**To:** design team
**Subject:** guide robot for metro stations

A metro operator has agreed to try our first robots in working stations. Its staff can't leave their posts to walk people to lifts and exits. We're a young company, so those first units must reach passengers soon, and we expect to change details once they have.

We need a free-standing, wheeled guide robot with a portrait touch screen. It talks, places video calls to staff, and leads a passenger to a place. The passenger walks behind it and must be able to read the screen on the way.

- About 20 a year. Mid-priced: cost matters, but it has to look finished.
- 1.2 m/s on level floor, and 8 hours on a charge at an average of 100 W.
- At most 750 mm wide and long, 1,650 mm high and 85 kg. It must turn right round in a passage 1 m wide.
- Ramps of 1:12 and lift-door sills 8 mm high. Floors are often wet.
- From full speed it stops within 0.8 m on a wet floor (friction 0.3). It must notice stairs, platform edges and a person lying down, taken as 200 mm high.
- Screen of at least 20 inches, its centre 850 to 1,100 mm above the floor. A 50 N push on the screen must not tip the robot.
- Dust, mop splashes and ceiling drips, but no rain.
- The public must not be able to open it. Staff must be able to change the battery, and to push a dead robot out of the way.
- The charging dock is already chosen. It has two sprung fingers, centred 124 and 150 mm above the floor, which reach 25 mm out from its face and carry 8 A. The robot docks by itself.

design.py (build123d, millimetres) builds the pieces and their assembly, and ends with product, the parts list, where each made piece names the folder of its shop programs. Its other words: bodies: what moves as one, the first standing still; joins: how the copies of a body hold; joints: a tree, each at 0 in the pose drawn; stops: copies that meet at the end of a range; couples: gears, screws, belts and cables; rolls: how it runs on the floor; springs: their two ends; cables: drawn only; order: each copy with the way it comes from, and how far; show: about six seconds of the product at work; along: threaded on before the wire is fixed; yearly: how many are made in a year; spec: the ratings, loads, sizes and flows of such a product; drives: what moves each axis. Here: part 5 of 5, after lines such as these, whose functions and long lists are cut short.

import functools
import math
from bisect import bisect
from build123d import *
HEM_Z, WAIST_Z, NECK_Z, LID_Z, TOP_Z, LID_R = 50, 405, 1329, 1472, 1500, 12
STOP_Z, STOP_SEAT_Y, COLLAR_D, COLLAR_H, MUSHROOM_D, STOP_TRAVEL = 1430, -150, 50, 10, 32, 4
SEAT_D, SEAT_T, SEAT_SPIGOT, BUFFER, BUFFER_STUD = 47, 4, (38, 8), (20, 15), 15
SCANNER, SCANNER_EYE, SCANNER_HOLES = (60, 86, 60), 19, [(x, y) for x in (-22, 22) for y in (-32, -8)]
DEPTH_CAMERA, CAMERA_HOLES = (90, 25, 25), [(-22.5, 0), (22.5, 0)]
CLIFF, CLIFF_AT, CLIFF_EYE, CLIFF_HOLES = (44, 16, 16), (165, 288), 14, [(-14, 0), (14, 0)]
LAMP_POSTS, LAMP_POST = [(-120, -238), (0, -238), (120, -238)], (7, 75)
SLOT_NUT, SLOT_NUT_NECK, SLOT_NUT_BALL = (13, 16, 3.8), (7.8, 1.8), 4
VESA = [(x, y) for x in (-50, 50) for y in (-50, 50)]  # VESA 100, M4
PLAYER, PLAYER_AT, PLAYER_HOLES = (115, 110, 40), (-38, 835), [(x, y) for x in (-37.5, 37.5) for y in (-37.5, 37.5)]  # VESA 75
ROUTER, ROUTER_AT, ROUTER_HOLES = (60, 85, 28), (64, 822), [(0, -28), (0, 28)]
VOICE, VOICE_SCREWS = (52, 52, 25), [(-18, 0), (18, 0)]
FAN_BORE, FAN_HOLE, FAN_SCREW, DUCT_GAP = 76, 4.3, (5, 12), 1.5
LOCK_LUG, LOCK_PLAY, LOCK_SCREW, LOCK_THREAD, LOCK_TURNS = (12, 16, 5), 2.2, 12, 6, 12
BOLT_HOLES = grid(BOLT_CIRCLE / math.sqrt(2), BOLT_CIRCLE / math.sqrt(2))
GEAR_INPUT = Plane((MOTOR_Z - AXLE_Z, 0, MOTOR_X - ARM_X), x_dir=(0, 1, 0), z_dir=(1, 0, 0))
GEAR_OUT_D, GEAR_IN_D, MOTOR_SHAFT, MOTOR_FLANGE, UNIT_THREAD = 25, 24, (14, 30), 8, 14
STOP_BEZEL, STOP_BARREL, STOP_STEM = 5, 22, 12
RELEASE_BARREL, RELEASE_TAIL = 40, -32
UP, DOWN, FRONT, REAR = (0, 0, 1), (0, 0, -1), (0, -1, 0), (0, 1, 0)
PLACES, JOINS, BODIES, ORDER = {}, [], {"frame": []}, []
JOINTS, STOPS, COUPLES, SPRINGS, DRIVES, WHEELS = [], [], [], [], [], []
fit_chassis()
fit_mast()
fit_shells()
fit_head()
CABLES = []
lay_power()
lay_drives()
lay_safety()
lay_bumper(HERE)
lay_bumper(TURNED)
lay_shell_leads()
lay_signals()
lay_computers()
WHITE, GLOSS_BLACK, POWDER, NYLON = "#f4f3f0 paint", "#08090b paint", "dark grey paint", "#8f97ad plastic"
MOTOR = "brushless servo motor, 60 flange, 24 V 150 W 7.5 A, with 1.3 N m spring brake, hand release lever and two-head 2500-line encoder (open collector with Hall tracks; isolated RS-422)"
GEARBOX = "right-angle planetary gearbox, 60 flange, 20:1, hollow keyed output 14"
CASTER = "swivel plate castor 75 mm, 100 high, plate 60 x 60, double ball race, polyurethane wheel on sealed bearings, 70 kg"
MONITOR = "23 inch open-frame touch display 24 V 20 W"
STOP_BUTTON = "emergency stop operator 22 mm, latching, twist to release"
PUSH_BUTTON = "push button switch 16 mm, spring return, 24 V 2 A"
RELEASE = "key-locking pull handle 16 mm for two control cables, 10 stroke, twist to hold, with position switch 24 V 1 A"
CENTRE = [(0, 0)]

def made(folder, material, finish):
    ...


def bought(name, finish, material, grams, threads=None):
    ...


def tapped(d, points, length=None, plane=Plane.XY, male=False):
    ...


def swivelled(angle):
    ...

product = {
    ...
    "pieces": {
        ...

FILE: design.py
        "Power board": made("power_board", "FR4", "green plastic"),
        "Signal board": made("signal_board", "FR4", "green plastic"),
        "Lamp board": made("lamp_board", "FR4", "green plastic"),
        "Motor stator": bought(MOTOR, "black paint", "aluminium", 750),
        "Motor rotor": bought(MOTOR, "steel", "steel", 330),
        "Motor brake": bought(MOTOR, "steel", "steel", 420),
        "Brake lever": bought(MOTOR, "zinc steel", "steel", 14),
        "Motor encoder": bought(MOTOR, "black plastic", "PC", 90),
        "Gearbox": bought(GEARBOX, "grey paint", "aluminium", 1350, tapped(5, BOLT_HOLES, UNIT_THREAD, Plane.XY.offset(-UNIT_THREAD)) + tapped(5, BOLT_HOLES, UNIT_THREAD, GEAR_INPUT.offset(-UNIT_THREAD))),
        "Gearbox output": bought(GEARBOX, "steel", "steel", 300),
        "Gearbox input": bought(GEARBOX, "steel", "steel", 200),
        "Tyre": bought("polyurethane tyre band 170 x 45, bore 150, 85 Shore A", "#2a2a2c plastic", "TPU", 260),
        "Bearing outer ring": {"bought": "BEARING 6004"},
        "Bearing inner ring": {"bought": "BEARING 6004"},
        "Lip seal": bought("shaft lip seal G 25x32x4", "black rubber", "rubber NBR", 3),
        "Wheel key": bought("parallel key DIN 6885 A 6x6x16", "steel", "steel", 4),
        "Gearbox key": bought("parallel key DIN 6885 A 5x5x25", "steel", "steel", 5),
        "Axle washer": bought("hardened washer DIN 6340 8.4 x 23 x 4", "blackened steel", "steel", 11),
        "Flanged bush": bought("flanged bronze bush 12x14x12", "bronze", "phosphor bronze", 5),
        "Pin clip": {"bought": "DIN6799 9"},
        "Rubber buffer": bought("rubber buffer 20 x 15 with M6 stud", "black rubber", "rubber NR", 11, tapped(6, CENTRE, BUFFER_STUD, Plane.XY.offset(-BUFFER_STUD), male=True)),
        "Caster plate": bought(CASTER, "zinc steel", "steel", 100),
        "Caster fork": bought(CASTER, "zinc steel", "steel", 160),
        "Caster wheel": bought(CASTER, "#2a2a2c plastic", "TPU", 120),
        "Battery": bought("LiFePO4 battery pack 25.6 V 40 Ah 60 A with main switch, thermistor, and protection board with charge gauge and CAN port", "#27456f plastic", "ABS", 10500),
        "Breaker": bought("DC circuit breaker 48 V 40 A, surface mount, with reset lever, auxiliary contact and covered studs", "black plastic", "PA6", 120),
        "Contactor": bought("two-pole DC contactor 40 A with mirror contact, coil 24 V 3 W, rail mount with spring clip", "light grey plastic", "PA6", 260),
        "Safety relay": bought("programmable safety controller 24 V 4 W with two-axis RS-422 speed monitor, 8k2 edge inputs and CAN port, rail mount with spring clip", "yellow plastic", "PA6", 350),
        "Rail": bought("top hat rail 35 x 7.5, 140 long", "zinc steel", "steel", 45),
        "Laser scanner": bought("2D safety laser scanner for mounting either way up, 5 m protective field, 25 m range, 24 V 4 W", "black plastic", "PC", 250, tapped(3, SCANNER_HOLES)),
        "Depth camera": bought("stereo depth camera, USB 5 V 2 W", "black plastic", "aluminium", 75, tapped(3, CAMERA_HOLES)),
        "Cliff sensor": bought("infrared time-of-flight distance sensor 2 m, self-testing switch output, 24 V 0.4 W", "black plastic", "ABS", 18, tapped(3, CLIFF_HOLES)),
        "Bumper": bought("rubber safety sensing edge 34 x 14, 550 long, self-adhesive, 8k2, with coiled lead and plug", "#232021 rubber", "rubber EPDM", 230),
        "Left marker lamp": bought("flanged LED strip 12 V 1 W, 130 long, left", "#6fd0ee plastic", "PVC", 15),
        "Right marker lamp": bought("flanged LED strip 12 V 1 W, 130 long, right", "#6fd0ee plastic", "PVC", 15),
        "Display case": bought(MONITOR, "black paint", "steel", 3400, tapped(4, VESA)),
        "Display glass": bought(MONITOR, "#c6ebfb plastic", "glass", 1500),
        "Face display": bought("8 inch bar LCD, USB 5 V 2 W", "black plastic", "glass", 130),
        "Navigation computer": bought("fanless mini-ITX box computer with CAN port 24 V 35 W", "dark grey paint", "aluminium", 2100, tapped(4, VESA)),
        "Display computer": bought("fanless display and speech computer with audio amplifier 24 V 12 W", "black paint", "aluminium", 550, tapped(4, PLAYER_HOLES)),
        "Router": bought("LTE and Wi-Fi router with built-in antennas 24 V 4 W", "#3d5a8a paint", "aluminium", 180, tapped(4, ROUTER_HOLES)),
        "Service switch": bought(PUSH_BUTTON, "stainless steel", "stainless steel", 12, tapped(16, CENTRE, 14, Plane.XY.offset(-14), male=True)),
        "Service button": bought(PUSH_BUTTON, "stainless steel", "stainless steel", 4),
        "Release body": bought(RELEASE, "stainless steel", "stainless steel", 35, tapped(16, CENTRE, RELEASE_BARREL, Plane.XY.offset(-RELEASE_BARREL), male=True)),
        "Release handle": bought(RELEASE, "red plastic", "PA6", 40),
        "Door switch": bought("inductive safety switch, smooth barrel 8 x 30, 4 mm range, 24 V 0.2 W", "stainless steel", "stainless steel", 10),
        "Switch nut": bought("panel nut M16x1", "stainless steel", "stainless steel", 3, tapped(16, CENTRE, 3)),
        "Voice speaker": bought("boxed speaker 4 ohm 3 W", "dark grey plastic", "ABS", 70, tapped(3, VOICE_SCREWS)),
        "Side speaker": bought("boxed speaker 4 ohm 5 W", "black plastic", "ABS", 160),
        "Fan": bought("fan 80 x 25, 12 V 1.5 W", "black plastic", "PBT-GF30", 85),
        "Fan screw": bought("self-tapping fan screw 5 x 12", "zinc steel", "steel", 1.5, [{"male": True, "d": FAN_SCREW[0], "pitch": -1.6, "from": [0, 0, 0], "to": [0, 0, -FAN_SCREW[1]]}]),
        "Battery pad": bought("self-adhesive soft polyurethane foam strip 20 x 3, 96 long, 25 kPa", "black rubber", "foam", 1.2),
        "Glide strip": bought("self-adhesive nylon wear strip 20 x 1, 190 long", "white plastic", "PA6", 4.3),
        "Cable clip": bought("self-adhesive cable clip for 24 x 7", "light grey plastic", "PA6", 3),
        "Bumper plug": bought("self-adhesive junction box with keyed sockets for a sensing edge and four sensors", "black plastic", "PA6", 14),
        "Shell plug": bought("self-adhesive junction box with keyed sockets for a lamp and a sensor", "black plastic", "PA6", 9),
        "Bar grommet": bought("rubber grommet for a 14 hole in 2 mm", "black rubber", "rubber EPDM", 0.8),
        "Droop spacer": bought("steel spacer sleeve for M6, 12 x 12", "zinc steel", "steel", 7),
        "Hatch seal": bought("self-adhesive soft EPDM foam strip 6 x 3, 255 long, 15 kPa", "black rubber", "foam", 0.6),
        "Door screw": bought("captive security screw M4 x 12, pin-hex button head", "stainless steel", "stainless steel", 1.4, tapped(4, CENTRE, LOCK_THREAD, Plane.XY.offset(-LOCK_SCREW), male=True)),
        "Lid screw": bought("security screw M4 x 35, pin-hex button head", WHITE, "stainless steel", 3.6, tapped(4, CENTRE, 20, Plane.XY.offset(-35), male=True)),
        "Shell screw": bought("security screw M4 x 12, pin-hex button head", "stainless steel", "stainless steel", 1.5, tapped(4, CENTRE, 12, Plane.XY.offset(-12), male=True)),
        "Cable lug M4": bought("ring terminal DIN 46234 M4 for 2.5 mm2", "brass", "copper", 0.9),
        "Cable lug M5": bought("ring terminal DIN 46234 M5 for 2.5 mm2", "brass", "copper", 1),
        "Toothed washer": bought("toothed washer DIN 6797 A for M5", "zinc steel", "steel", 0.4),
        "Rail end stop": bought("end bracket with spring clip for a 35 rail", "light grey plastic", "PA6", 6),
        "Lock nut M6": {"bought": "ISO7040 M6"},
        "Plate grommet": bought("rubber grommet for an 18 hole in 6 mm", "black rubber", "rubber EPDM", 2),
        "Video camera": bought("board camera with lens, USB 5 V 1 W", "black plastic", "PC", 15),
        "Microphone array": bought("four-microphone array board, USB 5 V 1 W", "black plastic", "FR4", 20),
        "Stop button body": bought(STOP_BUTTON, "chrome", "zinc", 35, tapped(22, CENTRE, STOP_BARREL, Plane.XY.offset(-STOP_BARREL), male=True)),
        "Stop mushroom": bought(STOP_BUTTON, "#e01e1e plastic", "PA6", 10),
        "Stop contacts": bought("switch contact block with fixing nut M22, 2 NC, 24 V 3 A", "black plastic", "PA6", 35, tapped(22, CENTRE, 18, Plane.XY.offset(-18))),
        "Deck grommet": bought("rubber grommet for a 50 hole in 5 mm", "black rubber", "rubber EPDM", 6),
        "Slot nut": bought("T-slot nut M5 for slot 8, with spring ball", "zinc steel", "steel", 5, tapped(5, CENTRE, SLOT_NUT[2] + SLOT_NUT_NECK[1], Plane.XY.offset(-SLOT_NUT[2]))),
        "Lamp board post": bought("hexagon spacer M4 x 75, tapped at both ends", "aluminium", "aluminium", 7, tapped(4, CENTRE, LAMP_POST[1])),
        "Standoff": {"bought": "STANDOFF M3x8"},
        "Long standoff": {"bought": "STANDOFF M3x12"},
        "Dowel": {"bought": "ISO2338 4x12"},
        "Long dowel": {"bought": "ISO2338 4x24"},
        "Clinch nut M4": {"bought": "CLINCH M4"},
        "Clinch nut M5": {"bought": "CLINCH M5"},
        "Insert M4": {"bought": "INSERT M4x8"},
        "Insert M5": {"bought": "INSERT M5x10"},
        "Magnet": {"bought": "MAGNET 12x3"},
        "Nut M10": {"bought": "ISO4032 M10"},
        "Set screw": {"bought": "ISO4026 M5x8"},
        "Tapping screw": {"bought": "TAPPING 2.2x6.5"},
        "Screw M3x6": {"bought": "ISO7380 M3x6"},
        "Screw M3x8": {"bought": "ISO7380 M3x8"},
        "Screw M3x12": {"bought": "ISO7380 M3x12"},
        "Screw M4x8": {"bought": "ISO7380 M4x8"},
        "Screw M4x12": {"bought": "ISO7380 M4x12"},
        "Screw M5x8": {"bought": "ISO7380 M5x8"},
        "Screw M5x10": {"bought": "ISO7380 M5x10"},
        "Screw M5x12": {"bought": "ISO7380 M5x12"},
        "Screw M5x16": {"bought": "ISO7380 M5x16"},
        "Screw M5x20": {"bought": "ISO4762 M5x20"},
        "Screw M5x50": {"bought": "ISO4762 M5x50"},
        "Screw M6x8": {"bought": "ISO7380 M6x8"},
        "Screw M6x16": {"bought": "ISO4762 M6x16"},
        "Screw M6x25": {"bought": "ISO7380 M6x25"},
        "Screw M8x20": {"bought": "ISO4762 M8x20"},
        "Screw M8x25": {"bought": "ISO7380 M8x25"},
    },
    "bodies": BODIES,
    "joins": JOINS,
    "joints": JOINTS,
    "stops": STOPS,
    "couples": COUPLES,
    "springs": SPRINGS,
    "drives": DRIVES,
    "rolls": {"along": list(REAR), "wheels": WHEELS},
    "cables": CABLES,
    "order": ORDER,
    "show": [{"light": True, "seconds": 0.4}, {"move": {"roll": -150}, "seconds": 1.8}, {"move": swivelled(180), "seconds": 0.6},
             {"move": {"roll": 1100}, "seconds": 2.8}, {"move": {"stop button": STOP_TRAVEL}, "seconds": 0.4}],
    "spec": {"grams": 75000, "size": [None, None, TOP_Z], "volts": 25.6, "watts": 100, "run_hours": 8,
             "loads": [{"on": "Display glass-1", "newtons": 50, "way": list(REAR)}]},
}
